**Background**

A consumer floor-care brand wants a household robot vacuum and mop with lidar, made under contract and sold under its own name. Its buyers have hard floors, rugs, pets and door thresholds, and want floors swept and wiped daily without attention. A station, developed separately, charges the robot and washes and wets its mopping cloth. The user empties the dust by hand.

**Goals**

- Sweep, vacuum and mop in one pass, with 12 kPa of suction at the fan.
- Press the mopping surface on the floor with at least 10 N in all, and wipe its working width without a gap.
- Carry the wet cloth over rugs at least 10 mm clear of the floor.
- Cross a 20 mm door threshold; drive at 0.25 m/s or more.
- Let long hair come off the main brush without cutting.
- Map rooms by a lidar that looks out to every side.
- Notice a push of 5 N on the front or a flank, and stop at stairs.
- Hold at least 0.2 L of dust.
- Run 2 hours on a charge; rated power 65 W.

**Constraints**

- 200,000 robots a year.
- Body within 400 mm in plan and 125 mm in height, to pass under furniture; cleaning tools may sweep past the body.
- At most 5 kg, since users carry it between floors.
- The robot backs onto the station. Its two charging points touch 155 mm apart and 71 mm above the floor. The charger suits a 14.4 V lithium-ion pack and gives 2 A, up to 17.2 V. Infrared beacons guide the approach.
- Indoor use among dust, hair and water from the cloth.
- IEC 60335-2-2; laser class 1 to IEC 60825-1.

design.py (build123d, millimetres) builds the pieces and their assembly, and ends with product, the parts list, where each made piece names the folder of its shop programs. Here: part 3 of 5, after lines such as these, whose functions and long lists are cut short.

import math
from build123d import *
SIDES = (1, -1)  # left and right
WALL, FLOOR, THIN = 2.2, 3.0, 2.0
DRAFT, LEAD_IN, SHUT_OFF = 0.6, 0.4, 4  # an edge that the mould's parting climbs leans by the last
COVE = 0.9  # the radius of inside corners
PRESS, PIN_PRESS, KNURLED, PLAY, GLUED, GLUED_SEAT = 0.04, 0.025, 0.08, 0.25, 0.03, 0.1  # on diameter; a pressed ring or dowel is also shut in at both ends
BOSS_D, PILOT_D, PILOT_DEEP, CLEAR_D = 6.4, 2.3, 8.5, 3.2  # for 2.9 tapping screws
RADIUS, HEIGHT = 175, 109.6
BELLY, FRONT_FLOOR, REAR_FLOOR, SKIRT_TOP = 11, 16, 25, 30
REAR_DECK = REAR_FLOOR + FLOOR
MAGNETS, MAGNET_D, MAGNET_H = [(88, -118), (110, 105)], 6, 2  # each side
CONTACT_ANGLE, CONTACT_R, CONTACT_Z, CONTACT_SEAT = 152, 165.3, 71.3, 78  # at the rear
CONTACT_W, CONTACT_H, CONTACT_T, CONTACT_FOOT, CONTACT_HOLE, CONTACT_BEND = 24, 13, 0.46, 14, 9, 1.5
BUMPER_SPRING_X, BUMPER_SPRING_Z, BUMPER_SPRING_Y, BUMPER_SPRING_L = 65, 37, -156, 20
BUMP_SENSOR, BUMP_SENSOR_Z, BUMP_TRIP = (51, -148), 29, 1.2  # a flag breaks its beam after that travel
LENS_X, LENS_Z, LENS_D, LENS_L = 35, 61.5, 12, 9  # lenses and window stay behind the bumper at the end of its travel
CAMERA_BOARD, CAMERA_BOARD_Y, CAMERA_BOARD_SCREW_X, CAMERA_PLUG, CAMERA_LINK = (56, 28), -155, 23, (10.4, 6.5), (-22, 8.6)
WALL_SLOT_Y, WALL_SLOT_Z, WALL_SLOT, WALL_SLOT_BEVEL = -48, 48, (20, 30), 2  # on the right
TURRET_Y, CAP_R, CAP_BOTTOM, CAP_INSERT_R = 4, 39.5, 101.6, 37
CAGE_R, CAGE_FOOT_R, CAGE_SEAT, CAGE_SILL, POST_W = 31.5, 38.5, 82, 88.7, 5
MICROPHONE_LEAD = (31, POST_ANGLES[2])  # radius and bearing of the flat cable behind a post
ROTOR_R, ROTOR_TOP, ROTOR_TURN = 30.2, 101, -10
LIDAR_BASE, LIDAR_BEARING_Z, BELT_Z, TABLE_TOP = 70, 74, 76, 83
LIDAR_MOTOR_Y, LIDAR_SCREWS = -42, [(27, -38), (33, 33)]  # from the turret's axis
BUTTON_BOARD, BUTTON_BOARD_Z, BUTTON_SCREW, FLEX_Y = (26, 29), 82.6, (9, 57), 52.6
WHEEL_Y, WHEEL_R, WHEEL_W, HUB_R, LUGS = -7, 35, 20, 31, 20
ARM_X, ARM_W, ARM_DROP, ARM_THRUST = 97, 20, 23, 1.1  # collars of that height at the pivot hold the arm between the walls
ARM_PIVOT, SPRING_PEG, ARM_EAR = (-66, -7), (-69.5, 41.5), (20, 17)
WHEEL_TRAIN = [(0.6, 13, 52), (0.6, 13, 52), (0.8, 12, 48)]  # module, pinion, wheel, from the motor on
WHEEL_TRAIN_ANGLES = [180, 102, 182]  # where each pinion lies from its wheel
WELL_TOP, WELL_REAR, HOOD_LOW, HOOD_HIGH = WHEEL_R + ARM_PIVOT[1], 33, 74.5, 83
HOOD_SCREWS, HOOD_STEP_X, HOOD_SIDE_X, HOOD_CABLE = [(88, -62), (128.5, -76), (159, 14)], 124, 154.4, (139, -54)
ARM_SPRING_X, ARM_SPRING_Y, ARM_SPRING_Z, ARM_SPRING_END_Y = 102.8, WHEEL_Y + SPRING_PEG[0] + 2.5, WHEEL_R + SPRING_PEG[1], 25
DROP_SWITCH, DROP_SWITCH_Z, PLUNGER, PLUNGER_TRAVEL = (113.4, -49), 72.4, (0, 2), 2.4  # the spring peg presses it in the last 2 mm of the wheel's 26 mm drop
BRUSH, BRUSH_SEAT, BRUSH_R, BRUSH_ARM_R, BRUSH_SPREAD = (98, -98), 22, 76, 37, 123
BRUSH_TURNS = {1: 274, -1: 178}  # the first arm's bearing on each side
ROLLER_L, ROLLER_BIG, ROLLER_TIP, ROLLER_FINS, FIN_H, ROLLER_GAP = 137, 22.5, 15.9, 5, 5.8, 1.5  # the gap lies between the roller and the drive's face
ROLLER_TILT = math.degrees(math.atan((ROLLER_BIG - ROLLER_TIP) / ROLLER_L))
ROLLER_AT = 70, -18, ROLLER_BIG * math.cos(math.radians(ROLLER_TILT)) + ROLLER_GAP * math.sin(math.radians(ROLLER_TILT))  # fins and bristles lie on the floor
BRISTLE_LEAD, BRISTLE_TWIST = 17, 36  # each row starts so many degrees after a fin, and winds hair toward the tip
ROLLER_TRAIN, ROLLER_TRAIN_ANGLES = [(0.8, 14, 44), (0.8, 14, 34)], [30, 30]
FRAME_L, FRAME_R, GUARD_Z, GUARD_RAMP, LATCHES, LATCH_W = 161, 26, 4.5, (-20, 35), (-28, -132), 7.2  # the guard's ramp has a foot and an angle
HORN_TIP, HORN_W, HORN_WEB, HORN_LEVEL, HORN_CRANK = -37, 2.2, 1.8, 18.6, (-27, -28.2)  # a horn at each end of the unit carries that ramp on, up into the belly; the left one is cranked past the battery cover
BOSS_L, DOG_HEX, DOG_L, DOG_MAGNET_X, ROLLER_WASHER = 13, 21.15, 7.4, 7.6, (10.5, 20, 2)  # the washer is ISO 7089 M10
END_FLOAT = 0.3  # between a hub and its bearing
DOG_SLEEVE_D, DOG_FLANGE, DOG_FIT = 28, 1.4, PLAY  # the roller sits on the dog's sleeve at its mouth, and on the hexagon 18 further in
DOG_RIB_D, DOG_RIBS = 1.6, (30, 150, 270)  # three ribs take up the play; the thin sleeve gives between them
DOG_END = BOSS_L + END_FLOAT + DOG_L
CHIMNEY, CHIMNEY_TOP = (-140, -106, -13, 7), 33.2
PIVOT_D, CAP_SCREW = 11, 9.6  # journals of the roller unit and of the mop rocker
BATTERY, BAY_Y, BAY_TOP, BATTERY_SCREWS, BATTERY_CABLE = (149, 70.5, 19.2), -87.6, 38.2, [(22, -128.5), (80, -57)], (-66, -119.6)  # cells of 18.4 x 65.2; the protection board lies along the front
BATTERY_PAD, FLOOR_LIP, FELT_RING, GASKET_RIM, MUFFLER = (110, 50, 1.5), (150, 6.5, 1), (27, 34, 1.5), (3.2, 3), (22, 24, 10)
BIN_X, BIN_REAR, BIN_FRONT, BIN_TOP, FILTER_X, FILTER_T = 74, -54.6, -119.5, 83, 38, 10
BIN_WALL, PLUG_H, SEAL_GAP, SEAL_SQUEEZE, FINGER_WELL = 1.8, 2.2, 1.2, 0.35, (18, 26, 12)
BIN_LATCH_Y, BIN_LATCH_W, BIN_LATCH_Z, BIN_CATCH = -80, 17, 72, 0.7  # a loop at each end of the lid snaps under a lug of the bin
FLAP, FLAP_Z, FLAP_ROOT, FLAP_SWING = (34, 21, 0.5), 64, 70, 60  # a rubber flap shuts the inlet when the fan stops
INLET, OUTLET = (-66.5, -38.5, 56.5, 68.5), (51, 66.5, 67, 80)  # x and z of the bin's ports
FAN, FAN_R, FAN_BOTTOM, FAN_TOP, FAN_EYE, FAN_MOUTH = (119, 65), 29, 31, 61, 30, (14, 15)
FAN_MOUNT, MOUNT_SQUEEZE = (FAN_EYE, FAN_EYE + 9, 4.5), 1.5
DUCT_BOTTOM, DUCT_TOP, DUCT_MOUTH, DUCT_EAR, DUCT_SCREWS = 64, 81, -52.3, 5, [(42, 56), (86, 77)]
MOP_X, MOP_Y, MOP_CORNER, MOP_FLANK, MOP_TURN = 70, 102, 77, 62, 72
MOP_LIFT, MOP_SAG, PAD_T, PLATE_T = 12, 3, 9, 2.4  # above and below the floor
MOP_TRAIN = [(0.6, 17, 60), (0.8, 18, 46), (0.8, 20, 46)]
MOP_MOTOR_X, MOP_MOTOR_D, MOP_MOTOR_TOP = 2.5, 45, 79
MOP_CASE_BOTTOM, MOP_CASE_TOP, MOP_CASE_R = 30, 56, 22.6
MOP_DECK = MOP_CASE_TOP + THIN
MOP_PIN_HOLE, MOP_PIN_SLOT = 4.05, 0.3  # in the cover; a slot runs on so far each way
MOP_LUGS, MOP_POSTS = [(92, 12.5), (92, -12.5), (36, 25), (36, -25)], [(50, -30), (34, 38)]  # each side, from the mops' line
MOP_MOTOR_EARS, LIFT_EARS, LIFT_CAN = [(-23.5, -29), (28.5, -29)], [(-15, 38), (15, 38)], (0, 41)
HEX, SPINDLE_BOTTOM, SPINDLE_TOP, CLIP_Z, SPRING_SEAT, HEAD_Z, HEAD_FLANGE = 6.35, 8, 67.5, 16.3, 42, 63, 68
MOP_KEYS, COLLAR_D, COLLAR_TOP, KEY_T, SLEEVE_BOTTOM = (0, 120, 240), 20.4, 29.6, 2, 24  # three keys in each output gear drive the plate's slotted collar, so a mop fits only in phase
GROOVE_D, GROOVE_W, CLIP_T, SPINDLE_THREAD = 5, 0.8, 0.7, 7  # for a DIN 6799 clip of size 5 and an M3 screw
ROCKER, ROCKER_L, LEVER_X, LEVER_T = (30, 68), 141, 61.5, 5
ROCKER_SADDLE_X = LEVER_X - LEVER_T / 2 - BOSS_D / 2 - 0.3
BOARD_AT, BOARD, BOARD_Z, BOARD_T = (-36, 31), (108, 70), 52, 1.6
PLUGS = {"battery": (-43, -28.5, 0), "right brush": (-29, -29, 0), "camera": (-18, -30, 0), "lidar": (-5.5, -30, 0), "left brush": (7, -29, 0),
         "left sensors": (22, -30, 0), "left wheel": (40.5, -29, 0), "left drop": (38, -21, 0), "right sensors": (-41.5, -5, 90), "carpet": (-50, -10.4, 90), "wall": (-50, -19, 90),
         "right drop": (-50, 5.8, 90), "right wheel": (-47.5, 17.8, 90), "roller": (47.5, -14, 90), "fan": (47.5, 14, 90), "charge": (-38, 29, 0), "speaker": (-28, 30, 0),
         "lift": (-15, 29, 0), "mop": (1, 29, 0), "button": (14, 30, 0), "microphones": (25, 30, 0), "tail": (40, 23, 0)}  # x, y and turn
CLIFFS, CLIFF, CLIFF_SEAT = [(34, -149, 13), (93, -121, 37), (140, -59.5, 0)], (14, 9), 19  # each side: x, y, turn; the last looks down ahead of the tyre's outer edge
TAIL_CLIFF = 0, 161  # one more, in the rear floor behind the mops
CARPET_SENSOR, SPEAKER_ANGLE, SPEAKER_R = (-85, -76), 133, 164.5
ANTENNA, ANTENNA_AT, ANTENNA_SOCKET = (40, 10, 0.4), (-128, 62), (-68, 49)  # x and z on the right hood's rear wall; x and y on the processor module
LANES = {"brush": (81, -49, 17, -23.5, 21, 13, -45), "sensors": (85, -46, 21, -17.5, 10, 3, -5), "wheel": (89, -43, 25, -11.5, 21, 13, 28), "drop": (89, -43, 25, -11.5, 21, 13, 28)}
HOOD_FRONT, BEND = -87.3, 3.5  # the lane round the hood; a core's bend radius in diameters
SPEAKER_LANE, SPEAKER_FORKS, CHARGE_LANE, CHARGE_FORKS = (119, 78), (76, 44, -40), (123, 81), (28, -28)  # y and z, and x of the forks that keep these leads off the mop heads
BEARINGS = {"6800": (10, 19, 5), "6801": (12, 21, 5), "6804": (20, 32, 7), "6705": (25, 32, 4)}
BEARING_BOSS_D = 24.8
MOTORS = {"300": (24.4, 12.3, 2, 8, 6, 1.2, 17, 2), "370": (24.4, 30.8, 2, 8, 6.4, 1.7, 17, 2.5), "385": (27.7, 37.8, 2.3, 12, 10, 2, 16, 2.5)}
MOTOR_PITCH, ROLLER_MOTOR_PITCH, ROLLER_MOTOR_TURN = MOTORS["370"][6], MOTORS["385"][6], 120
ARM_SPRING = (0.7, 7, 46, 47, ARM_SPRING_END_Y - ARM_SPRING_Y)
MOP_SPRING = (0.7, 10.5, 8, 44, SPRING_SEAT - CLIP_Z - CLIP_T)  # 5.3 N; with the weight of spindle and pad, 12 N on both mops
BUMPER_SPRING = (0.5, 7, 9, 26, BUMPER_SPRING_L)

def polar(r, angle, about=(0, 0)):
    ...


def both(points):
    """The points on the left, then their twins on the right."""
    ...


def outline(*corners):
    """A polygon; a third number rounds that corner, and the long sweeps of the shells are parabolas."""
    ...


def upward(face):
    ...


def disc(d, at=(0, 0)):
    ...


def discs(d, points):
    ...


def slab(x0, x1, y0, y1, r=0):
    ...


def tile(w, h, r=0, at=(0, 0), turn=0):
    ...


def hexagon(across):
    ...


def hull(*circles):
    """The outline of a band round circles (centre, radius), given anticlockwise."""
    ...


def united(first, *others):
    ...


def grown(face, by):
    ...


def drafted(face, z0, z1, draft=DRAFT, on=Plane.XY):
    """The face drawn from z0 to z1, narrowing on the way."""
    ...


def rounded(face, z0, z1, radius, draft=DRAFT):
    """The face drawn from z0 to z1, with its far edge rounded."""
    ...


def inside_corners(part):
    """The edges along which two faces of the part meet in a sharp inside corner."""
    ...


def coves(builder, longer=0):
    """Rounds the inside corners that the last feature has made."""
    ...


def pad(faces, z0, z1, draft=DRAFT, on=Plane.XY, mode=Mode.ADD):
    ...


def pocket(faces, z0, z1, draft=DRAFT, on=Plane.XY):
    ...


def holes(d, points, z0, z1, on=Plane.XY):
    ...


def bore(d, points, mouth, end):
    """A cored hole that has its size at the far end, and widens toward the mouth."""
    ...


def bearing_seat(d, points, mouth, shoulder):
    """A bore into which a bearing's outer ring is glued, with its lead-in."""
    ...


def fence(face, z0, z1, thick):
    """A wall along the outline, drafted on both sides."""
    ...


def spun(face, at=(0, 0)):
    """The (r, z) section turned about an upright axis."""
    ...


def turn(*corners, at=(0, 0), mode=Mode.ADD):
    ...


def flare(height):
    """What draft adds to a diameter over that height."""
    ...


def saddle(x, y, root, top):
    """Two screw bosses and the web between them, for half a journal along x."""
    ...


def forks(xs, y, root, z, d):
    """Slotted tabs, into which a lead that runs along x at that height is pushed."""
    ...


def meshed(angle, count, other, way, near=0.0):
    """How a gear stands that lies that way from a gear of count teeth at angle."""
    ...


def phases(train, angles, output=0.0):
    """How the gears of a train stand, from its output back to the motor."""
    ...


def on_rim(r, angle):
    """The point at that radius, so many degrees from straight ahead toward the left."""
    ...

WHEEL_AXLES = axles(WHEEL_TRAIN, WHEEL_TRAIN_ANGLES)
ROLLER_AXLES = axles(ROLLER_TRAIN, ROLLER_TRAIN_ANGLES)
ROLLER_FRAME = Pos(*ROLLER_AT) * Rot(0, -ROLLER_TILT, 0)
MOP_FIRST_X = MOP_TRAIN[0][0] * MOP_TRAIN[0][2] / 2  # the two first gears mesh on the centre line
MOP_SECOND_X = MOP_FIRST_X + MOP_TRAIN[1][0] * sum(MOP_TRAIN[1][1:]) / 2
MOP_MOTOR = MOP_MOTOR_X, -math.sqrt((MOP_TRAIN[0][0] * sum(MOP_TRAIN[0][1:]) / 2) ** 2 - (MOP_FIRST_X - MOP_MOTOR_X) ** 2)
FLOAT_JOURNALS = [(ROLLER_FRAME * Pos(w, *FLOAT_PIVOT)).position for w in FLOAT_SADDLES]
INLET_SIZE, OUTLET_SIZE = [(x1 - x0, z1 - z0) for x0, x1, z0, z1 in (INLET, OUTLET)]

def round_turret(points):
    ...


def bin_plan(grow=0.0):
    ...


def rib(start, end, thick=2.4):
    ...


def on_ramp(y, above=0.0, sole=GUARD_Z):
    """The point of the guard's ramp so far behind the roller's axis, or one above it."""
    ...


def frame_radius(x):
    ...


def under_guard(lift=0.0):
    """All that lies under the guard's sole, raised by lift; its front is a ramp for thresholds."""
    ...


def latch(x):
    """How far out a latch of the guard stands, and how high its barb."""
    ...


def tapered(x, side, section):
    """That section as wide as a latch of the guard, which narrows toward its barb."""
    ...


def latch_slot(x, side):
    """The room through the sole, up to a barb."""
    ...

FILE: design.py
def make_roller_guard():
    """Own frame: on the floor under the drive's face."""
    top = GUARD_Z + THIN
    with BuildPart() as guard:
        add(drafted(slab(-FRAME_L - 0.6, -0.2, -28.3, 29, 3), 14, GUARD_Z, 1) & under_guard(THIN))
        pocket(outline((-FRAME_L + 2.6, -13.6), (0, -17.4), (0, 17.4), (-FRAME_L + 2.6, 13.6)), GUARD_Z, top, 0)
        for side in SIDES:  # ribs against the frame's walls take the knocks off the latches
            pad(outline(*[(x, side * (frame_radius(x) + off)) for x, off in ((-105, 0.05), (-60, 0.05), (-60, 1.7), (-105, 1.7))]), GUARD_Z, 12.5)
        roots = inside_corners(guard.part).filter_by(lambda edge: edge.length > 40).sort_by(Axis.Y)
        fillet([roots[0], roots[-1]], COVE)  # the ribs' outer roots; the frame's edge stands in the inner ones
        pad(slab(-FRAME_L + 2.9, -FRAME_L + 4.5, -14.5, 14.5), GUARD_Z, top + 2)
        # the horn: a tongue of the ramp, and on it a web whose back bears on the frame under a knock
        middle, crest = 1 - FRAME_L, on_ramp(HORN_TIP, THIN)[1]
        add(drafted(slab(middle - HORN_W / 2, middle + HORN_W / 2, HORN_TIP, GUARD_RAMP[0]), crest + 1, GUARD_Z) & under_guard(THIN))
        pad(slab(middle - HORN_WEB / 2, middle + HORN_WEB / 2, HORN_TIP + 0.3, -frame_radius(-FRAME_L) - 0.1), GUARD_Z, crest)
        chamfer(guard.edges(Select.LAST).group_by(Axis.Z)[-1].sort_by(Axis.Y)[-1], THIN)
        for x in LATCHES:
            r, lug = latch(x)
            for side in SIDES:
                hook = [(r + 0.2, top), (r + 2, top), (r + 1.5, lug + 3), (r + 0.2, lug + 3), (r - 0.7, lug + 1), (r - 0.7, lug + 0.7), (r, lug)]
                add(tapered(x, side, hook))
                add(latch_slot(x, side), mode=Mode.SUBTRACT)
        add(under_guard(), mode=Mode.SUBTRACT)
    return guard.part


def make_floor_lip():
    with BuildPart() as lip:
        pad(tile(*FLOOR_LIP[:2], 1), 0, FLOOR_LIP[2], 0)
    return lip.part


def core_radius(z):
    return ROLLER_BIG - FIN_H - z * (ROLLER_BIG - ROLLER_TIP) / ROLLER_L


def make_roller_core():
    mouth, floor, seat = BOSS_L + END_FLOAT - ROLLER_GAP, DOG_END - ROLLER_GAP, (ROLLER_WASHER[1] + GLUED_SEAT) / 2
    shoulder, step = floor + ROLLER_WASHER[2], mouth + DOG_FLANGE + END_FLOAT
    with BuildPart() as core:
        turn((0, 0), (core_radius(0), 0), (core_radius(ROLLER_L), ROLLER_L, 1.5), (0, ROLLER_L))
        turn((0, 0), (seat, 0), (seat, shoulder), (seat - 0.5, shoulder), (core_radius(ROLLER_L) - 2.6, ROLLER_L - 2), (0, ROLLER_L - 2), mode=Mode.SUBTRACT)
        pocket(disc(DOG_SLEEVE_D + DOG_FIT), 0, step)
        pocket(disc(DOG_SLEEVE_D + DOG_FIT + 2 * LEAD_IN), 0, LEAD_IN, 45)
        pocket(hexagon(DOG_HEX + DOG_FIT - flare(DOG_FLANGE + END_FLOAT)), step, floor + 0.2)
    return core.part


def fin_angles():
    return [90 + 360 * k / ROLLER_FINS for k in range(ROLLER_FINS)]


def roller_cone(above):
    """The core's outside, or a cone so far above it."""
    return spun(outline((0, 0), (core_radius(0) + above, 0), (core_radius(ROLLER_L) + above, ROLLER_L), (0, ROLLER_L)))


def make_roller_fins():
    end, star = ROLLER_L - 3, outline(*[polar(r, angle + a) for angle in fin_angles() for r, a in ((5, -11), (24, -1.5), (24, 1.5), (5, 11))])
    with BuildPart() as fins:
        pad([tile(18, 5.8, 0, polar(14, a), a) for a in fin_angles()], 0, end)  # a foot under each fin, and a ring that ties them
        pad(disc(2 * ROLLER_BIG), 0, 4, 0)
        add(roller_cone(1.3), mode=Mode.INTERSECT)
        add(drafted(star, 0, end, 0) & roller_cone(FIN_H))
        add(roller_cone(0), mode=Mode.SUBTRACT)
    return fins.part


def make_bristle_row():
    with BuildPart() as row:
        add(Solid.extrude_linear_with_rotation(Pos(0, 0, 5) * slab(9, 24, -0.8, 0.8), (0, 0, 5), (0, 0, ROLLER_L - 8), BRISTLE_TWIST))
        add(roller_cone(FIN_H), mode=Mode.INTERSECT)
        add(roller_cone(0), mode=Mode.SUBTRACT)
    return row.part


def make_roller_dog():
    """Carries the roller on its sleeve and its hexagon, and holds it by two magnets."""
    mouth = ROLLER_GAP - BOSS_L - END_FLOAT
    with BuildPart() as dog:
        pad(hexagon(DOG_HEX), 0, DOG_L)
        chamfer(dog.edges().group_by(Axis.Z)[-1], LEAD_IN)
        pad(disc(DOG_SLEEVE_D), mouth + END_FLOAT, DOG_FLANGE)
        pad(discs(DOG_RIB_D, [polar((DOG_SLEEVE_D + DOG_FIT - DOG_RIB_D) / 2 - flare(END_FLOAT), a) for a in DOG_RIBS]), mouth + END_FLOAT, DOG_FLANGE)
        pocket(disc(BEARING_BOSS_D + 0.7), mouth, 0)
        turn((6.6, 0), (8.8, 0), (8.7, 3), (6.7, 3), mode=Mode.SUBTRACT)
        pocket(hexagon(8.06), 0, 3.6)
        holes(CLEAR_D, [(0, 0)], 0, DOG_L)
        holes(6.2, [(0, 0)], DOG_L - 2.4, DOG_L)
        holes(MAGNET_D + 0.1, both([(DOG_MAGNET_X, 0)]), DOG_L - 3, DOG_L)
    return dog.part


def make_felt_ring():
    return make_ring(*FELT_RING)


def make_pivot_cap():
    """Own frame: the journal lies along x."""
    r = (PIVOT_D + PLAY) / 2
    with BuildPart() as cap:
        pad(tile(BOSS_D, 2 * CAP_SCREW + BOSS_D, 3), 0, FLOOR, 0)
        add(drafted(disc(2 * r + 1.6 * 2), -1.8, 1.8, 0, Plane.YZ) & drafted(tile(3.6, 13.2), 0, 10, 1))
        holes(2 * r, [(0, 0)], -5, 5, Plane.YZ)
        holes(CLEAR_D, [(0, CAP_SCREW), (0, -CAP_SCREW)], 0, FLOOR)
    return cap.part


# ---------------------------------------------------------------- bin and air path

def bin_ports():
    return [drafted(slab(*port, 2), 40, -BIN_REAR + 3, 0, Plane.XZ) for port in (INLET, OUTLET)]


BIN_FLARE = flare(BIN_TOP - BAY_TOP) / 2
BIN_MOUTH = BIN_FLARE - BIN_WALL


def make_bin():
    with BuildPart() as box:
        pad(bin_plan(BIN_FLARE), BIN_TOP, BAY_TOP)
        chamfer(box.edges().group_by(Axis.Z)[0], 1.2)  # leads it past the gaskets
        pad([tile(2, BIN_LATCH_W / 2, 0, p) for p in both([(BIN_X + BIN_CATCH - 0.3, BIN_LATCH_Y)])], BIN_TOP, BIN_LATCH_Z)  # lugs for the lid's loops
        with BuildPart(mode=Mode.PRIVATE) as room:
            pad(bin_plan(BIN_MOUTH), BIN_TOP, BAY_TOP + BIN_WALL)
            rails = [slab(x - 1.15, x + 1.15, y0, y1) for x in (FILTER_X - 1.15, FILTER_X + FILTER_T + 1.15) for y0, y1 in ((BIN_REAR - 6, BIN_REAR + 1), (BIN_FRONT - 1, -105))]
            pocket(rails, BAY_TOP, BIN_TOP - 2.5, 0.5)
        add(room.part, mode=Mode.SUBTRACT)
        coves(box)
        add(bin_ports(), mode=Mode.SUBTRACT)
    return box.part


def latch_windows():
    return [drafted(tile(5, BIN_LATCH_W - 6.3, 0, p), BIN_TOP + BIN_WALL, BIN_LATCH_Z - 0.1, SHUT_OFF) for p in both([(BIN_X + 1.9, BIN_LATCH_Y)])]


def flap_plane():
    """The inside of the bin's rear wall, at the middle of the flap."""
    return Plane(Pos((INLET[0] + INLET[1]) / 2, BIN_REAR + BIN_MOUTH, BIN_TOP) * Rot(-DRAFT, 0, 0) * Pos(0, 0, FLAP_Z - BIN_TOP) * Plane.XZ.location)


def make_inlet_flap():
    with BuildPart() as flap:
        pad(tile(*FLAP[:2], 1), 0, FLAP[2], 0, flap_plane())
    return flap.part


def make_bin_lid():
    (wide, long, deep), top, plug = FINGER_WELL, BIN_TOP + BIN_WALL, BIN_MOUTH - SEAL_GAP
    wells = both([(wide / 2 + 4, BAY_Y)])
    with BuildPart() as lid:
        pad(bin_plan(BIN_FLARE), BIN_TOP, top)
        add(fence(bin_plan(plug), BIN_TOP, BIN_TOP - PLUG_H, 1.2))
        for x in (FILTER_X + 1, FILTER_X + FILTER_T - 1):  # these press on the filter's top
            add(drafted(rib((x, BIN_FRONT), (x, BIN_REAR), 1.2), BIN_TOP, BIN_TOP - PLUG_H) & drafted(bin_plan(plug - 0.6), BAY_TOP, BIN_TOP, 0))
        add([rounded(tile(wide + 2 * BIN_WALL, long + 2 * BIN_WALL, 6 + BIN_WALL, p), BIN_TOP, BIN_TOP - deep, COVE + BIN_WALL, 2) for p in wells])  # finger wells
        coves(lid)
        add([rounded(tile(wide, long, 6, p), top, top - deep, COVE, 2) for p in wells], mode=Mode.SUBTRACT)
        inner, tip = BIN_X + 0.5, BIN_LATCH_Z - 4
        for side in SIDES:  # the loops, with a ramp that rides over the lug
            pad(slab(side * (BIN_X - 1), side * (inner + BIN_WALL), BIN_LATCH_Y - BIN_LATCH_W / 2, BIN_LATCH_Y + BIN_LATCH_W / 2), BIN_TOP, top)
            pad(tile(BIN_WALL, BIN_LATCH_W, 0, (side * (inner + BIN_WALL / 2), BIN_LATCH_Y)), BIN_TOP, tip)
            ramp = outline((side * inner, tip + 2.4), (side * inner, tip), (side * (inner + 1), tip))
            pocket(ramp, -BIN_LATCH_Y - BIN_LATCH_W, -BIN_LATCH_Y + BIN_LATCH_W, 0, Plane.XZ)
        add(latch_windows(), mode=Mode.SUBTRACT)
    return lid.part


def make_bin_seal():
    with BuildPart() as seal:
        pad(bin_plan(BIN_MOUTH + SEAL_SQUEEZE), BIN_TOP, BIN_TOP - PLUG_H, 6)
        pocket(bin_plan(BIN_MOUTH - SEAL_GAP), BIN_TOP, BIN_TOP - PLUG_H)
    return seal.part


def make_filter():
    x0, x1, y0 = FILTER_X, FILTER_X + FILTER_T, -110
    with BuildPart() as pleats:
        pad(slab(x0, x1, BIN_FRONT, BIN_REAR), BAY_TOP + BIN_WALL, BIN_TOP - PLUG_H + 0.3, 0)
        pad(bin_plan(BIN_MOUTH), BIN_TOP, BAY_TOP, mode=Mode.INTERSECT)
        fillet(pleats.edges().group_by(Axis.Z)[0] + pleats.edges().filter_by(Axis.Z, tolerance=0.1), 1.2)
        for x, way in ((x0, 1), (x1, -1)):
            folds = [outline((x, y - 1.6), (x + way * 7.5, y), (x, y + 1.6)) for y in [y0 + 6 + 4 * k + way for k in range(11)]]
            pocket(folds, BAY_TOP + 4.8, BIN_TOP - 5.3, 0)
    return pleats.part


def make_suction_elbow():
    x0, x1 = [(ROLLER_FRAME * Pos(x, 0, CHIMNEY_TOP - 2)).position.X for x in CHIMNEY[:2]]
    y0, y1, t = ROLLER_AT[1] + CHIMNEY[2], ROLLER_AT[1] + CHIMNEY[3], 1.5
    left, right, low, high = INLET
    with BuildPart() as elbow:
        lip, sleeve = [slab(x0 + 0.4, x1 - 0.4, y0 + 0.4, y1 + rear, 2.6) for rear in (-0.4, 1.2)]  # the chimney slides in the lip, a tenth tight, and swings to the rear
        pad(grown(sleeve, t), low - t, high + t, 0)
        pad(grown(sleeve, 0.8), low - t, 44.5, 0)  # a thin skirt
        pad(slab(left - t, right + t, low - t, high + t), -y0, -DUCT_MOUTH, 0, Plane.XZ)
        pocket(lip, 44.5, 45.3, 0)
        pocket(sleeve, 45.3, high, 0)
        pocket(slab(left, right, low, high - 0.2, 1), -y0 - 3, -BIN_REAR, 0, Plane.XZ)
    return elbow.part


def duct_plan(inset=0.0):
    x0, x1, end = OUTLET[0] - 7.2, 84, FAN[0] + 19
    plan = outline((x0, DUCT_MOUTH, 4), (x1, DUCT_MOUTH, 4), (x1, 32, 6), (end, 46, 16), (end, 92, 17), (x0, 55, 22))
    return grown(plan, -inset) if inset else plan


def make_fan_duct():
    with BuildPart() as duct:
        pad(duct_plan(), DUCT_BOTTOM, DUCT_TOP)
        pad([hull((p, 4.2), (q, 4.2)) for p, q in zip(DUCT_SCREWS, [(54, 46), (89, 68)])], DUCT_BOTTOM, DUCT_BOTTOM + DUCT_EAR)
        add(rounded(duct_plan(THIN), DUCT_TOP, DUCT_BOTTOM + THIN, COVE), mode=Mode.SUBTRACT)
        pocket(slab(OUTLET[0], OUTLET[1], DUCT_MOUTH - 1, DUCT_MOUTH + 4), DUCT_TOP, OUTLET[2])
        holes(FAN_EYE - 2, [FAN], DUCT_BOTTOM, DUCT_TOP)
        holes(CLEAR_D, DUCT_SCREWS, DUCT_BOTTOM, DUCT_BOTTOM + DUCT_EAR)
    return duct.part

def make_duct_cover():
    with BuildPart() as cover:
        pad(grown(duct_plan(), -flare(DUCT_TOP - DUCT_BOTTOM) / 2), DUCT_TOP, DUCT_TOP + THIN)
        add(fence(duct_plan(THIN + 0.1), DUCT_TOP, DUCT_TOP - 1, 1.1))
    return cover.part


def make_gasket(size):
    (w, h), (rim, thick) = size, GASKET_RIM
    with BuildPart() as gasket:
        pad(tile(w + 2 * rim, h + 2 * rim, 1), 0, thick, 0)
        pocket(tile(w, h, 1), 0, thick, 0)
    return gasket.part


def make_inlet_gasket():
    return make_gasket(INLET_SIZE)


def make_outlet_gasket():
    return make_gasket(OUTLET_SIZE)


def make_fan_mount():
    return make_ring(*FAN_MOUNT)


def make_fan_case():
    high = FAN_TOP - FAN_BOTTOM
    with BuildPart() as case:
        turn((0, 0), (FAN_R, 0, 3), (FAN_R, high, 3), (0, high))
        pad(slab(-21, -4, 0, 36, 1), 9, high - 2, 0)
        turn((1.55, 3), (1.55, 11), (FAN_R - 1.5, 11), (FAN_R - 1.5, high - 3.5), (12, high - 1.5), (12, high), (0, high), (0, 3), mode=Mode.SUBTRACT)
        pocket(slab(-19.5, -5.5, 0, 36), 11, high - 3.6, 0)
    return case.part


def make_fan_impeller():
    with BuildPart() as impeller:
        turn((0, 3.1), (1.5, 3.1), (1.5, 12), (24, 12), (24, 13.2), (6, 14), (0, 21))
        pad([tile(17, 1, 0, polar(15, a), a + 35) for a in range(0, 360, 40)], 13, 24, 0)
    return impeller.part


def make_muffler():
    with BuildPart() as foam:
        pad(tile(*MUFFLER[:2], 1), 0, MUFFLER[2], 0)
        pocket(tile(*FAN_MOUTH, 1), 0, MUFFLER[2], 0)
    return foam.part


# ---------------------------------------------------------------- mops

def trilobe(inset=0.0):
    """A rounded triangle of even width, with a corner on +x."""
    reach = (MOP_CORNER - MOP_FLANK) / (2 - math.sqrt(3))
    small = MOP_CORNER - reach - inset
    edges = []
    for a in (0, 120, 240):
        edges.append(Edge.make_three_point_arc(*[polar(small, a + d, polar(reach, a)) for d in (-30, 0, 30)]))
        edges.append(Edge.make_three_point_arc(*[polar(small + reach * math.sqrt(3), a + d, polar(reach, a + 240)) for d in (30, 60, 90)]))
    return upward(Face(Wire(edges)))


def make_mop_pad():
    rim, count = trilobe(5).outer_wire(), 66
    with BuildPart() as cloth:
        pad(trilobe(3.6), 0, PAD_T + 2.4, 0)
        pocket(trilobe(6.6), PAD_T, PAD_T + 3, 0)
        holes(29, [(0, 0)], 0, PAD_T)
        tufts = []
        for row, (z, rise) in enumerate(((2.4, -0.1), (6.2, 0.05), (9.9, 0.2))):
            for k in range(count):
                along = (k + row / 2) / count % 1
                root, way = rim @ along, rim % along
                out = Vector(way.Y, -way.X) * (1 if Vector(way.Y, -way.X).dot(root) > 0 else -1)
                lean = out + way * 0.35 * math.sin(2.4 * k + row) + Vector(0, 0, rise + 0.08 * math.cos(1.7 * k))
                tufts.append(drafted(Rot(0, 0, 40 * k) * hexagon(2.9), 0, 4.3 + 0.4 * math.sin(3.1 * k), 0, Plane(root + Vector(0, 0, z), z_dir=lean)))
        add(tufts)
    return cloth.part


def make_mop_plate():
    top = PAD_T + PLATE_T
    with BuildPart() as plate:
        pad(trilobe(7), PAD_T, top, 10)
        add(fence(disc(COLLAR_D), top, COLLAR_TOP, 2.4))
        for wide, bottom, draft in ((KEY_T + 0.6, top, DRAFT), (KEY_T + 2, COLLAR_TOP - 1.6, 25)):  # slots for the gear's keys, with a lead-in
            pocket([tile(5.6, wide, 0, polar(COLLAR_D / 2 - 1, a), a) for a in MOP_KEYS], COLLAR_TOP, bottom, draft)
        add(fence(disc(28), PAD_T, 4, 1.8))
        pad(disc(12), top, CLIP_Z - 0.3)
        pad(disc(11.6), PAD_T, 3.4)
        pocket(disc(2 * HEX / math.sqrt(3) + PLAY), CLIP_Z, SPINDLE_BOTTOM)
        holes(MAGNET_D + 0.1, [(0, 0)], SPINDLE_BOTTOM, SPINDLE_BOTTOM - 3)
    return plate.part


def make_mop_spindle():
    long, groove = SPINDLE_TOP - SPINDLE_BOTTOM, CLIP_Z - SPINDLE_BOTTOM
    with BuildPart() as spindle:
        pad(hexagon(HEX), 0, long, 0)
        turn((0, 0), (3, 0), (4, 1), (4, groove), (GROOVE_D / 2, groove), (GROOVE_D / 2, groove + GROOVE_W), (4, groove + GROOVE_W), (4, long - 1), (3, long), (0, long), mode=Mode.INTERSECT)
        holes(3, [(0, 0)], long, long - SPINDLE_THREAD)
        turn((0, long), (1.25, long), (1.25, long - 10), (0, long - 10.75), mode=Mode.SUBTRACT)
    return spindle.part


def make_spindle_head():
    seat, flange = SPINDLE_TOP - HEAD_Z, HEAD_FLANGE - HEAD_Z
    with BuildPart() as head:
        pad(disc(10.8), flange, 0)
        pad(disc(24), flange, flange + THIN, 0)  # the lever lifts it here
        pad(tile(18, 12, 2), flange + THIN, 8.6)
        pocket(disc(7.4), 8.6, seat + 1.8)
        pocket([tile(2.2, 8, 0.6, p) for p in both([(6.3, 0)])], 8.6, flange + THIN)
        pocket(hexagon(HEX + 0.15), 0, seat)
        holes(3.3, [(0, 0)], 0, 9)
    return head.part


def mop_case_plan(inset=0.0):
    r = MOP_CASE_R - inset
    return united(hull(((-MOP_X, 0), r), ((MOP_X, 0), r)), disc(2 * (9.4 - inset), MOP_MOTOR))


def make_mop_case():
    floor, columns = MOP_CASE_BOTTOM + THIN, both([(MOP_X, 0)])
    with BuildPart() as case:
        add(rounded(mop_case_plan(), MOP_CASE_TOP, MOP_CASE_BOTTOM, COVE + THIN))
        pad(discs(7.4, both(MOP_LUGS)), MOP_CASE_TOP, MOP_CASE_TOP - 11)
        add(rounded(mop_case_plan(THIN), MOP_CASE_TOP, floor, COVE), mode=Mode.SUBTRACT)
        pocket(discs(PILOT_D, both(MOP_LUGS)), MOP_CASE_TOP, MOP_CASE_TOP - PILOT_DEEP)
        pad(discs(BEARINGS["6705"][1] + 2 * WALL, columns), floor, floor + BEARINGS["6705"][2])
        coves(case)
        bearing_seat(BEARINGS["6705"][1], columns, floor + BEARINGS["6705"][2], floor)
        holes(29, columns, MOP_CASE_BOTTOM, floor)
        pad(discs(8.2, both([(MOP_SECOND_X, 0)])), floor, 37.8)
        coves(case)
        pad(discs(8.4, both([(MOP_FIRST_X, 0)])), floor, 44.3)
        coves(case)
        holes(4 - PRESS, both([(MOP_FIRST_X, 0), (MOP_SECOND_X, 0)]), floor - 1, MOP_CASE_TOP)
        bore(4, both([(MOP_FIRST_X, 0)]), 44.3, floor + 5)
    return case.part


def make_mop_cover():
    under, columns = MOP_CASE_TOP, both([(MOP_X, 0)])
    with BuildPart() as cover:
        pad(united(mop_case_plan(), slab(-61.5, 61.5, -34.5, 44.5, 6), tile(46, 20, 8, (0, 45)), *discs(8, both(MOP_LUGS[:2]))), under, MOP_DECK, 0)
        pad(discs(25.2, columns), under, under - 5)
        coves(cover)
        bearing_seat(BEARINGS["6801"][1], columns, under - 5, under)
        holes(17, columns, under, MOP_DECK)
        pad(discs(8.2, both([(MOP_SECOND_X, 0)])), under, 49.7)
        coves(cover)
        pad(discs(8.2, both([(MOP_FIRST_X, 0)])), under, 55.2)
        holes(MOP_PIN_HOLE, MOP_PINS[:1], 45, under + 1.1)  # the pin beside the motor locates the cover; the others stand in slots along the train, which take the teeth's force
        pocket([hull(((x - MOP_PIN_SLOT, y), MOP_PIN_HOLE / 2), ((x + MOP_PIN_SLOT, y), MOP_PIN_HOLE / 2)) for x, y in MOP_PINS[1:]], 45, under + 1.1, 0)
        pad(discs(BOSS_D + 0.2, MOP_MOTOR_EARS + LIFT_EARS), under, under - 8)
        coves(cover)
        pocket(discs(PILOT_D, MOP_MOTOR_EARS + LIFT_EARS), MOP_DECK, MOP_DECK - PILOT_DEEP)
        for side in SIDES:
            saddle(side * ROCKER_SADDLE_X, ROCKER[0], MOP_DECK, ROCKER[1])
        holes(PIVOT_D + PLAY, [ROCKER], -MOP_X, MOP_X, Plane.YZ)
        forks(SPEAKER_FORKS, SPEAKER_LANE[0] - MOP_Y, MOP_DECK, SPEAKER_LANE[1], 1.4)
        fillet(inside_corners(cover.part).filter_by_position(Axis.Z, MOP_DECK, MOP_DECK), COVE)
        holes(CLEAR_D, both(MOP_LUGS + MOP_POSTS), under, MOP_DECK)
        holes(13.1, [MOP_MOTOR], under, MOP_DECK)
        holes(21, [LIFT_CAN], under, MOP_DECK)
    return cover.part


def make_mop_motor_stator():
    ears = [(x - MOP_MOTOR[0], y - MOP_MOTOR[1]) for x, y in MOP_MOTOR_EARS]
    with BuildPart() as stator:
        pad(united(disc(MOP_MOTOR_D - 2), *[hull(((0, 0), 12), (p, 4)) for p in ears]), 0, THIN, 0)
        turn((2.03, -1.5), (6.5, -1.5), (6.5, 6), (18.6, 6), (18.6, 16), (6.5, 16), (6.5, 17.5), (2.03, 17.5))
        holes(4.06, [(0, 0)], 0, THIN)
        holes(CLEAR_D, ears, 0, THIN)
    return stator.part


def make_mop_motor_rotor():
    r, top = MOP_MOTOR_D / 2, MOP_MOTOR_TOP - MOP_DECK
    with BuildPart() as rotor:
        turn((0, -8), (2, -8), (2, 17.6), (4, 17.6), (4, top - 1.6), (19, top - 1.6), (19, 5), (r, 5), (r, top, 1.2), (0, top))
        pocket([tile(7, 1.6, 0.7, polar(14, a), a) for a in range(0, 360, 45)], top - 2, top, 0)
        pocket(slab(-2, 2, 1.5, 3), -8, -2.4, 0)  # the shaft's flat
    return rotor.part


def make_lift_motor():
    y, z = ROCKER[0], ROCKER[1] - MOP_DECK
    with BuildPart() as motor:
        pad(slab(y - 11, y + 21, 0, 21, 3), -8, 8, 0, Plane.YZ)
        pad(hull(*[(p, 4) for p in LIFT_EARS]), 0, THIN, 0)
        pad(disc(20.2, LIFT_CAN), 0, -25, 0)
        holes(11.1, [(y, z)], -8, 8, Plane.YZ)
        holes(CLEAR_D, LIFT_EARS, 0, THIN)
    return motor.part


def make_lift_motor_hub():
    with BuildPart() as hub:
        pad(disc(11), -9, 9, 0)
        pocket(hexagon(HEX + 0.05), -9, 9, 0)
    return hub.part


def make_rocker_shaft():
    with BuildPart() as shaft:
        pad(hexagon(HEX), -ROCKER_L / 2, ROCKER_L / 2, 0)
    return shaft.part


def make_lift_lever():
    tip, knee = (-ROCKER[0], HEAD_FLANGE - 2 - ROCKER[1]), (-16, -4.3)
    with BuildPart() as lever:
        plan = united(hull((tip, 2), (knee, 2.2)), hull((knee, 2.2), ((0, 0), 7)))
        for way in (1, -1):
            pad(plan, 0, way * LEVER_T / 2, 0)
            pad(disc(PIVOT_D + 0.08), way * LEVER_T / 2, way * 9)
            pocket(hexagon(HEX + 0.18), way * 9, way * 2)
        pocket(hexagon(HEX + GLUED), -2, 2, 0)
    return lever.part


# ---------------------------------------------------------------- standard parts

def make_motor(size):
    can, long, shaft, _, boss, high, pitch, thread = MOTORS[size]
    with BuildPart() as motor:
        turn((0, -3), (shaft / 2 + 0.02, -3), (shaft / 2 + 0.02, high), (boss / 2, high), (boss / 2, 0), (can / 2, 0, 0.9), (can / 2, 2.5 - long), (can / 2 - 0.5, 2.5 - long), (can / 2 - 0.5, -long), (0, -long))
        holes(thread, both([(pitch / 2, 0)]), 0, -5)
        if size == "370":
            pad(disc(14), -long, -long - 3.4, 0)  # magnetic encoder
        else:
            pad(tile(4, 6, 0.4, (can / 3, 0)), -long, -long - 2.5, 0)  # socket
    return motor.part


def make_motor_shaft(size):
    d, long = MOTORS[size][2:4]
    with BuildPart() as shaft:
        turn((0, -2.9), (d / 2, -2.9), (d / 2, long - 0.2), (d / 2 - 0.2, long), (0, long))
        pocket(slab(-d, d, d / 2 - 0.5, d), 2.2, long, 0)
    return shaft.part


def make_ring(inside, outside, width):
    with BuildPart() as ring:
        turn((inside / 2, 0), (outside / 2, 0), (outside / 2, width), (inside / 2, width))
    return ring.part


def make_bearing(size):
    """Inner and outer ring."""
    inside, outside, width = BEARINGS[size]
    race = inside + 0.32 * (outside - inside)
    return make_ring(inside, race, width), make_ring(race + 0.4, outside, width)


def make_screw(d, length, head, high, point):
    with BuildPart() as screw:
        turn((0, -length), (d / 2 - point * 0.5, -length), (d / 2, point - length), (d / 2, 0), (head / 2, 0), (head / 2, high * 0.55), (head / 3.1, high), (0, high))
        pocket([tile(head * 0.5, d * 0.22, 0, turn=a) for a in (0, 90)], high, high * 0.45, 0)
    return screw.part


def make_tapping_screw(d, length):
    return make_screw(d, length, 1.9 * d, 0.83 * d, 0.8 * d)


def make_machine_screw(d, length):
    return make_screw(d, length, *{2: (4, 1.6), 2.5: (5, 2.1), 3: (5.6, 2.4)}[d], 0.3)


def make_dowel(d, length):
    with BuildPart() as dowel:
        turn((0, 0), (d / 2 - 0.3, 0), (d / 2, 0.3), (d / 2, length - 0.3), (d / 2 - 0.3, length), (0, length))
    return dowel.part


def make_clip():
    with BuildPart() as clip:
        turn((GROOVE_D / 2, 0), (5.5, 0), (5.5, CLIP_T), (GROOVE_D / 2, CLIP_T))
        pocket(outline((-2.05, 0), (2.05, 0), (2.05, 1.6), (3.4, 6), (-3.4, 6), (-2.05, 1.6)), 0, CLIP_T, 0)
    return clip.part


def make_spring(wire, outside, _coils, _free, fitted):
    return make_ring(outside - 2 * wire, outside, fitted)


def make_arm_spring():
    return make_spring(*ARM_SPRING)


def make_mop_spring():
    return make_spring(*MOP_SPRING)


def make_bumper_spring():
    return make_spring(*BUMPER_SPRING)


# ---------------------------------------------------------------- places

FLIP = Rot(180, 0, 0)
ALONG_X, FORWARD = Plane.YZ.location, Plane.XZ.location  # z turned to the left, and to the front
TURRET, MOPS, DRIVE = Pos(0, TURRET_Y), Pos(0, MOP_Y), ROLLER_FRAME * ALONG_X
ROTOR = TURRET * Rot(0, 0, ROTOR_TURN)
WHEEL_TURNS, ROLLER_TURNS = phases(WHEEL_TRAIN, WHEEL_TRAIN_ANGLES), phases(ROLLER_TRAIN, ROLLER_TRAIN_ANGLES)
MOP_PINS = both([(MOP_FIRST_X, 0), (MOP_SECOND_X, 0)])


def spot(point, level, turned=0):
    return Pos(point[0], point[1], level) * Rot(0, 0, turned)


def in_arm(side, point=(0, 0), level=0, turned=0, outward=True):
    """A place on that side's wheel arm, with z toward the wheel or away from it."""
    place = Pos(side * ARM_X, WHEEL_Y, WHEEL_R) * ALONG_X * spot(point, side * level, turned)
    return place if outward == (side > 0) else place * FLIP


def mop_phases():
    """How the mop gears stand from left to right, with a corner of one mop at a flank of the other; and the motor's pinion."""
    (_, pinion, first), (_, first_out, second), (_, second_out, output) = MOP_TRAIN
    turns = [MOP_TURN]
    for count, other in ((output, second_out), (second, first_out), (first, first), (first_out, second), (second_out, output)):
        turns.append(meshed(turns[-1], count, other, 180, 120 - MOP_TURN))
    return turns, meshed(turns[2], first, pinion, math.degrees(math.atan2(MOP_MOTOR[1], MOP_MOTOR[0] - MOP_FIRST_X)))


MOP_TURNS, MOP_PINION_TURN = mop_phases()


def on_mop(side, level=0):
    return MOPS * spot((side * MOP_X, 0), level, MOP_TURNS[0 if side > 0 else -1])


def on_brush(side, level=0):
    return spot((side * BRUSH[0], BRUSH[1]), level, BRUSH_TURNS[side])


PIVOT_CAPS = [Pos(journal) for journal in FLOAT_JOURNALS] + [MOPS * Pos(side * ROCKER_SADDLE_X, *ROCKER) for side in SIDES]


# ---------------------------------------------------------------- the product

def one(name, *numbers):
    return [f"{name}-{n}" for n in numbers or (1,)]


def many(name, last, first=1):
    return one(name, *range(first, last + 1))


def share(name, count, k):
    """The copies that belong to the left (1) or right (2) side."""
    return many(name, k * count, (k - 1) * count + 1)


def made(name, material, finish, **words):
    return {name: {"folder": name.lower().replace(" ", "_"), "material": material, "finish": finish, **words}}


def bought(name, what, **words):
    return {name: {"bought": what, **words}}


def tapped(d, pitch, points, deep, face=0):
    return [{"male": False, "d": d, "pitch": pitch, "from": [x, y, face], "to": [x, y, face - deep]} for x, y in points]


def motor(name, what, grams, shaft_grams, thread, centres, **shaft):
    return {**bought(f"{name} motor", what, finish="zinc steel", material="steel", grams=grams, threads=tapped(thread, {2: 0.4, 2.5: 0.45}[thread], both([(centres / 2, 0)]), 5)),
            **bought(f"{name} motor shaft", what, finish="steel", material="steel", grams=shaft_grams, **shaft)}


def bearing(name, size):
    return {**bought(f"{name} inner", f"BEARING {size}"), **bought(f"{name} outer", f"BEARING {size}")}


def rings(name, *numbers):
    return one(f"{name} inner", *numbers) + one(f"{name} outer", *numbers)


def put(copies, way=None, travel=40):
    step = {"put": [copies] if isinstance(copies, str) else copies}
    return {**step, "from": list(way), "travel": travel} if way else step


def moulded_on(copy):
    return {"put": [copy], "in_place": "poured"}  # injected round the other piece in a second mould


def group(name, *steps):
    return {"group": name, "steps": list(steps)}


def hinge(name, on, at, axis, **words):
    return {"name": name, "type": "hinge", "on": on, "moves": name, "at": [round(v, 3) for v in at], "axis": [round(v, 5) for v in axis], **words}


def slide(name, on, at, axis, travel, **words):
    return {**hinge(name, on, at, axis), "type": "slide", "range": [0, travel], **words}


def mesh(follows, drive, teeth_driven, teeth_driving, between):
    return {"follows": follows, "drive": drive, "ratio": -teeth_driving / teeth_driven, "between": between}


UP, DOWN, LEFT, RIGHT, AHEAD, BEHIND = (0, 0, 1), (0, 0, -1), (1, 0, 0), (-1, 0, 0), (0, -1, 0), (0, 1, 0)
ROLLER_AXIS = math.cos(math.radians(ROLLER_TILT)), 0, math.sin(math.radians(ROLLER_TILT))
TO_TIP = tuple(-v for v in ROLLER_AXIS)
WHITE, GREY, DARK, BLACK, CREAM = "#f4f4f5 plastic", "#9c9ea3 plastic", "#3b3d41 plastic", "#0d0d10 plastic", "#ece9dd plastic"
ACETAL, NYLON = "acetal (POM)", "PA6-GF30"
LONG_SCREW, SMALL_SCREW = "TAPPING 2.9x9.5", "TAPPING 2.2x6.5"


def lead(d, colours, *corners, on="frame"):
    """Cores of these colours, bunched, through the corners; the first end may sit on a moving body."""
    points, colours = [Vector(corner) for corner in corners], colours.split()
    ways = [(b - a).normalized() for a, b in zip(points, points[1:])]
    off = 0.51 * d / math.sin(math.pi / len(colours)) if colours[1:] else 0
    across = Plane(points[0], z_dir=ways[0]).x_dir * off
    stations = [(on, points[0], ways[0], across)]
    for point, before, after in zip(points[1:], ways, ways[1:]):
        if angle := round(before.get_angle(after), 3):
            leg = (BEND * d + off) * math.tan(math.radians(angle) / 2)
            turned = across.rotate(Axis((0, 0, 0), before.cross(after)), angle)
            stations += [("frame", point - before * leg, before, across), ("frame", point + after * leg, after, turned)]
            across = turned
    stations.append(("frame", points[-1], ways[-1], across))

    def core(angle):
        return [[body, [round(v, 2) for v in at + aside.rotate(Axis((0, 0, 0), way), angle)], [round(v, 3) for v in way]] for body, at, way, aside in stations]

    return [{"d": d, "finish": f"{colour} rubber", "through": core(360 * k / len(colours))} for k, colour in enumerate(colours)]


def to_plug(name, height, along=0.0):
    """The last two corners of a lead that runs at that height, and drops into a socket of the main board."""
    x, y = polar(along, PLUGS[name][2], PLUGS[name][:2])
    return [(BOARD_AT[0] + x, BOARD_AT[1] + y, z) for z in (height, BOARD_Z + BOARD_T + 1)]


def to_flat_plug(name, height):
    """The last three corners of a flat cable, which enters its socket from ahead."""
    x, y, z = to_plug(name, height)[1]
    return [(x, y - 7, height), (x, y - 7, z), (x, y - 2, z)]


def front_lead(side, d, colours, plug, pin, height, *corners, on="frame"):
    """A lead that passes beside the bin at that height; on the left it goes on under the duct and the lidar."""
    lane, across, back, end, low, high, straight = LANES[plug]
    if side > 0:
        run = [(lane, -72, height), (lane, across, height - low), (back, across, height - low), (back, end, height - high)]
    else:
        run = [(lane, straight, height)]
    socket = to_plug(f"{'left' if side > 0 else 'right'} {plug}", run[-1][2], -side * pin)
    return lead(d, colours, *[(side * x, y, z) for x, y, z in (*corners, *run)], *socket, on=on)


PAIR, SENSOR, FOUR, FIVE, SIX = "red black", "red white black", "red yellow blue black", "red orange yellow blue black", "red red yellow blue black black"


def front_leads(side):
    """The leads of one wheel, side brush and front corner."""
    _, motor_y, motor_z = in_arm(side, WHEEL_AXLES[3]).position
    (hole_x, hole_y), (switch_x, switch_y), (bump_x, bump_y), (inner, outer, flank) = HOOD_CABLE, DROP_SWITCH, BUMP_SENSOR, [cliff[:2] for cliff in CLIFFS]
    cliff_top, switch_z, bump_z, socket = CLIFF_SEAT + 16, DROP_SWITCH_Z + 2.9, BUMP_SENSOR_Z + 2, (BRUSH[0], BRUSH[1] - 8)
    slack = [(149.5, motor_y + 7, motor_z), (148, -12, motor_z), (145, -12, 67.5)]  # lets the arm swing
    return [*front_lead(side, 0.9, FIVE, "wheel", 0, 78.5, *slack, (hole_x + 1.8, hole_y + 2, 67.5), (hole_x + 1.8, hole_y - 0.5, 78.5), (122, HOOD_FRONT, 78.5), (89, HOOD_FRONT, 78.5),
                        on="left arm" if side > 0 else "right arm"),
            *front_lead(side, 0.7, "yellow black", "drop", 0, 81.3, (switch_x, switch_y + 5, switch_z), (switch_x, switch_y + 9, switch_z), (119.4, switch_y + 9.5, 71.2), (125, switch_y + 6, 68.6), (hole_x - 1.8, hole_y, 68.6),
                        (hole_x - 1.8, hole_y, 81.3), (122, HOOD_FRONT, 81.3), (89, HOOD_FRONT, 81.3)),
            *front_lead(side, 1, PAIR, "brush", 0, 79, (*socket, BRUSH_SEAT + 41), (*socket, 79), (81, -97, 79)),
            *front_lead(side, 0.6, SENSOR, "sensors", -5.6, 67, (*outer, cliff_top), (*outer, 60), (85, -110, 67)),
            *front_lead(side, 0.6, SENSOR, "sensors", -1.9, 68.5, (*inner, cliff_top), (*inner, 45), (62, -144, 45), (85, -116, 68.5)),
            *front_lead(side, 0.6, SENSOR, "sensors", 1.9, 70, (bump_x, bump_y + 3, bump_z), (bump_x, -140.5, bump_z), (bump_x, -140.5, 49), (61, -141, 49), (85, -118, 70)),
            *front_lead(side, 0.6, SENSOR, "sensors", 5.6, 71.5, (flank[0], flank[1] - 0.6, cliff_top - 2.5), (flank[0], -73, cliff_top - 2.5), (flank[0] - 2, -75, 71.5),
                        (122, HOOD_FRONT, 71.5), (85, HOOD_FRONT, 71.5))]

def other_leads():
    roller = (DRIVE * spot(ROLLER_AXLES[2], -MOTORS["385"][1] - 2.5, ROLLER_MOTOR_TURN) * Pos(MOTORS["385"][0] / 3, 0)).position
    left, right = [(spot(on_rim(CONTACT_R, side * CONTACT_ANGLE), CONTACT_SEAT + CONTACT_T + 0.7, side * CONTACT_ANGLE) * Pos(-side * 8, 11)).position for side in SIDES]
    socket_y, socket_z = CAMERA_BOARD_Y - 1, LENS_Z + CAMERA_PLUG[1] + 5
    link_y, link_z = CAMERA_BOARD_Y + BOARD_T + 1.5, LENS_Z + 2 + CAMERA_LINK[1]
    post, outside = round_turret([on_rim(r, MICROPHONE_LEAD[1]) for r in (MICROPHONE_LEAD[0], CAGE_FOOT_R)])
    speaker, lane_z, mop_y, key_z = on_rim(SPEAKER_R, SPEAKER_ANGLE), SPEAKER_LANE[1], MOP_Y + MOP_MOTOR[1], BUTTON_BOARD_Z + 1.7
    leads = [lead(1.9, SENSOR, (*BATTERY_CABLE, FRONT_FLOOR + BATTERY[2] + 5), (*BATTERY_CABLE, 50), (-81, -110, 75.5), (-81, -30, 75.5), *to_plug("battery", 75.5)),
             lead(0.6, SENSOR, (*CARPET_SENSOR, CLIFF_SEAT + 8), (*CARPET_SENSOR, 65.5), *to_plug("carpet", 65.5)),
             lead(0.6, SENSOR, (*TAIL_CLIFF, REAR_DECK + 16), (*TAIL_CLIFF, 75), (38, 144, 75), (38, 62, 72), *to_plug("tail", 72)),
             lead(0.6, SENSOR, (-157, WALL_SLOT_Y, WALL_SLOT_Z + 16), (-157, WALL_SLOT_Y, 76), (-149, -70, 76), (-122, HOOD_FRONT, 76), (-85, HOOD_FRONT, 76), *to_plug("wall", 76)),
             lead(0.7, FOUR, (CAMERA_LINK[0] - 2.5, link_y, link_z), (-48, link_y, link_z), (-66, -134, 80), (-81, -114, 81.7), (-81, -50, 81.7), *to_plug("camera", 81.7)),
             *[lead(0.3, "orange", (side * LENS_X, -160, LENS_Z + 7), (side * LENS_X, -160, 76.5), (side * CAMERA_PLUG[0], socket_y, 76.5), (side * CAMERA_PLUG[0], socket_y, socket_z))
               for side in SIDES],
             lead(0.3, "white", (*post, HEIGHT - 3.4), (*post, 77.5), (*outside, 77.5), (*outside, 65), *to_flat_plug("microphones", 65)),
             lead(1.1, "grey", (ANTENNA_AT[0] + 18, WELL_REAR, ANTENNA_AT[1]), (ANTENNA_AT[0] + 18, ANTENNA_SOCKET[1], ANTENNA_AT[1]), (*ANTENNA_SOCKET, ANTENNA_AT[1]), (*ANTENNA_SOCKET, BOARD_Z + BOARD_T + 1)),
             lead(0.55, FOUR, (-1.6, TURRET_Y, LIDAR_BEARING_Z + 6.5), (-1.6, TURRET_Y, 68.9), (-30, 8, 68.9), *to_plug("lidar", 68.9, -1.5)),
             lead(0.7, PAIR, (-10.2, TURRET_Y + LIDAR_MOTOR_Y, 56.4), (-24, -36, 56.4), (-32, -10, 64), *to_plug("lidar", 64, 2.4)),
             lead(1.2, PAIR, roller, roller + Vector(-7, 0, 0), (24, 24, 66.5), *to_plug("roller", 66.5), on="roller float"),
             lead(1.1, SIX, (FAN[0] - FAN_R, FAN[1], 44), (36, 63, 44), (26, 58, 68), *to_plug("fan", 68)),
             lead(1.1, FOUR, (MOP_MOTOR_X - MOP_MOTOR_D / 2 + 1, mop_y, MOP_DECK + 1.5), (-30, mop_y, MOP_DECK + 1.5), (-35, 78, 68), *to_plug("mop", 68)),
             lead(0.8, FIVE, (-8, 124, 73), (-20, 124, 73), (-46, 100, 73), *to_plug("lift", 73)),
             lead(0.7, PAIR, (*speaker, REAR_DECK + 28), (*speaker, lane_z), (100, *SPEAKER_LANE), (-47, *SPEAKER_LANE), (-50, 84, lane_z), *to_plug("speaker", lane_z)),
             lead(1.6, "red", left, (50, *CHARGE_LANE), (-49, *CHARGE_LANE), (-52, 84, 81), *to_plug("charge", 81, 1.1)),
             lead(1.6, "black", right, (-53, 123, 81), (-55.5, 85.5, 81), *to_plug("charge", 81, -1.1)),
             lead(0.3, "white white white", (0, FLEX_Y + 3, key_z), (0, FLEX_Y, key_z), (0, FLEX_Y, 73), *to_flat_plug("button", 64))]
    return [core for cores in leads for core in cores]


def side_of_robot(side):
    """Bodies, joins, joints and assembly steps of the wheel, side brush and mop on one side."""
    k, hand = (1, "left") if side > 0 else (2, "right")
    out, inward = (side, 0, 0), (-side, 0, 0)
    case, cover, hood = [f"{name.capitalize()}-1" for name in (f"{hand} wheel case", f"{hand} wheel cover", f"{hand} wheel hood")]
    arm, wheel, second, first, rotor, switch = [f"{hand} {name}" for name in ("arm", "wheel", "wheel second gear", "wheel first gear", "wheel rotor", "drop switch")]
    mop, lift, mop_second, mop_first, brush = [f"{hand} {name}" for name in ("mop", "mop lift", "mop second gear", "mop first gear", "side brush")]
    (_, *first_stage), (_, *second_stage), (_, *third_stage) = WHEEL_TRAIN

    def its(*names):
        return [f"{name}-{k}" for name in names]

    pins, tufts = share("Wheel gear pin", 2, k), share("Bristle tuft", 2, k)
    inners, outers = [its(f"Wheel gear bearing {ring}", f"Wheel bearing {ring}") for ring in ("inner", "outer")]
    axle, hub, spindle, output = its("Wheel axle gear", "Wheel hub", "Mop spindle", "Mop output gear")
    return {
        "bodies": {arm: [case, cover, *its("Wheel motor"), *pins, *outers, *share("Wheel motor screw", 2, k), *share("Wheel cover screw", 3, k)],
                   wheel: [axle, hub, *its("Tyre", "Hub screw"), *inners],
                   second: its("Wheel second gear"), first: its("Wheel first gear"), rotor: its("Wheel motor shaft", "Wheel pinion"), switch: its("Drop switch plunger"),
                   brush: [*its("Brush motor shaft", "Brush boss", "Brush hub", "Brush screw"), *tufts],
                   mop: [output, *its("Lower mop bearing inner", "Upper mop bearing inner", "Mop spring")],
                   lift: [spindle, *its("Spindle head", "Spindle screw", "Spindle clip", "Mop plate", "Mop magnet", "Mop pad")],
                   mop_second: its("Mop second gear"), mop_first: its("Mop first gear")},
        "joins": [[pins[0], case, "press"], [pins[1], cover, "press"], *[[copy, case, "glue"] for copy in outers], *[[copy, axle, "press"] for copy in inners],
                  [*its("Tyre"), hub, "overmould"], [*its("Wheel pinion", "Wheel motor shaft"), "glue"], [*its("Drop switch"), hood, "glue"], [*its("Grommet"), hood, "snap"],
                  *[[*its("Brush hub"), insert, "overmould"] for insert in (*its("Brush boss"), *tufts)],
                  *[[copy, output, "press"] for copy in its("Lower mop bearing inner", "Upper mop bearing inner")],
                  [*its("Lower mop bearing outer"), "Mop case-1", "glue"], [*its("Upper mop bearing outer"), "Mop cover-1", "glue"],
                  [*its("Spindle clip"), spindle, "snap"], [*its("Mop magnet"), spindle, "magnet"], [*its("Mop magnet", "Mop plate"), "glue"], [*its("Lift lever"), "Rocker shaft-1", "glue"],
                  [*its("Mop pad", "Mop plate"), "glue"]],
        "joints": [hinge(arm, "frame", in_arm(side, ARM_PIVOT, ARM_W / 2).position, RIGHT, range=[0, ARM_DROP], lifted=True),
                   *[hinge(name, arm, in_arm(side, point, level).position, LEFT) for name, point, level in zip((wheel, second, first, rotor), WHEEL_AXLES, (22, 8, 13, 20))],
                   slide(switch, "frame", (side * DROP_SWITCH[0], DROP_SWITCH[1] - 4, DROP_SWITCH_Z + PLUNGER[1]), BEHIND, PLUNGER_TRAVEL),
                   hinge(brush, "frame", on_brush(side, BRUSH_SEAT).position, UP),
                   hinge(mop, "frame", on_mop(side, SPRING_SEAT).position, UP), slide(lift, mop, on_mop(side, SPRING_SEAT).position, UP, MOP_LIFT, range=[-MOP_SAG, MOP_LIFT]),
                   hinge(mop_second, "frame", (side * MOP_SECOND_X, MOP_Y, 44), UP), hinge(mop_first, "frame", (side * MOP_FIRST_X, MOP_Y, 50), UP)],
        "stops": [{"joint": arm, "at": 0, "between": [case, hood]}, {"joint": arm, "at": ARM_DROP, "between": [case, "Chassis-1"]}],
        "couples": [mesh(second, wheel, *third_stage, its("Wheel second gear", "Wheel axle gear")),
                    mesh(first, second, *second_stage, its("Wheel first gear", "Wheel second gear")),
                    mesh(rotor, first, *first_stage, its("Wheel pinion", "Wheel first gear"))],
        "followers": [{"joint": lift, "between": its("Spindle head", "Lift lever"), "toward": -1}, {"joint": switch, "between": [*its("Drop switch plunger"), cover], "toward": -1}],
        "springs": [{"copy": f"Arm spring-{k}", "from": [arm, [side * ARM_SPRING_X, ARM_SPRING_Y, ARM_SPRING_Z]], "to": ["frame", [side * ARM_SPRING_X, ARM_SPRING_END_Y, ARM_SPRING_Z]]},
                    {"copy": f"Mop spring-{k}", "from": [lift, [side * MOP_X, MOP_Y, CLIP_Z + CLIP_T]], "to": [mop, [side * MOP_X, MOP_Y, SPRING_SEAT]]},
                    {"copy": f"Bumper spring-{k}", "from": ["bumper", [side * BUMPER_SPRING_X, BUMPER_SPRING_Y, BUMPER_SPRING_Z]],
                     "to": ["frame", [side * BUMPER_SPRING_X, BUMPER_SPRING_Y + BUMPER_SPRING_L, BUMPER_SPRING_Z]]}],
        "drives": [{"joint": wheel, "by": its("Wheel motor", "Wheel motor shaft"), "rated": 0.22, "peak": 1.0, "speed": 490, "brake": False},
                   {"joint": brush, "by": its("Brush motor", "Brush motor shaft"), "rated": 0.04, "peak": 0.2, "speed": 1200, "brake": False}],
        "order": [group(f"{hand} wheel", put(hub), moulded_on(f"Tyre-{k}")), group(brush, put([*its("Brush boss"), *tufts]), moulded_on(f"Brush hub-{k}")),
                  group(f"{hand} wheel module", put(case), put(rings("Wheel gear bearing", k), inward), put(rings("Wheel bearing", k), out),
                        put(its("Wheel motor", "Wheel motor shaft"), out), put(share("Wheel motor screw", 2, k), inward), put(its("Wheel pinion"), inward), put(pins, inward),
                        *[put(copy, inward, 50) for copy in (*its("Wheel first gear", "Wheel second gear"), axle, cover)], put(share("Wheel cover screw", 3, k), inward),
                        put(f"@{hand} wheel", out), put(its("Hub screw"), out), put(its("Arm pin"), inward)),
                  put(f"@{hand} wheel module", UP, 100), put(its("Arm spring"), UP, 30),
                  group(f"{hand} hood", put(hood), put(its("Drop switch", "Drop switch plunger"), DOWN, 70), put(its("Grommet"), UP)),
                  put(f"@{hand} hood", UP, 80), put(share("Hood screw", 3, k), UP, 80),
                  put(its("Brush motor", "Brush motor shaft"), UP, 80), put(share("Brush motor screw", 2, k), DOWN)]}


if __name__ == "__main__":
    long_screw, small_screw, motor_screw = make_tapping_screw(2.9, 9.5), make_tapping_screw(2.2, 6.5), make_machine_screw(2.5, 5)
    cover_screw, short_screw, deep_screw, weight_screw = [make_tapping_screw(*size) for size in ((2.2, 9.5), (2.9, 6.5), (2.9, 13), (2.9, 32))]
    inner_6800, outer_6800 = make_bearing("6800")
    inner_6801, outer_6801 = make_bearing("6801")
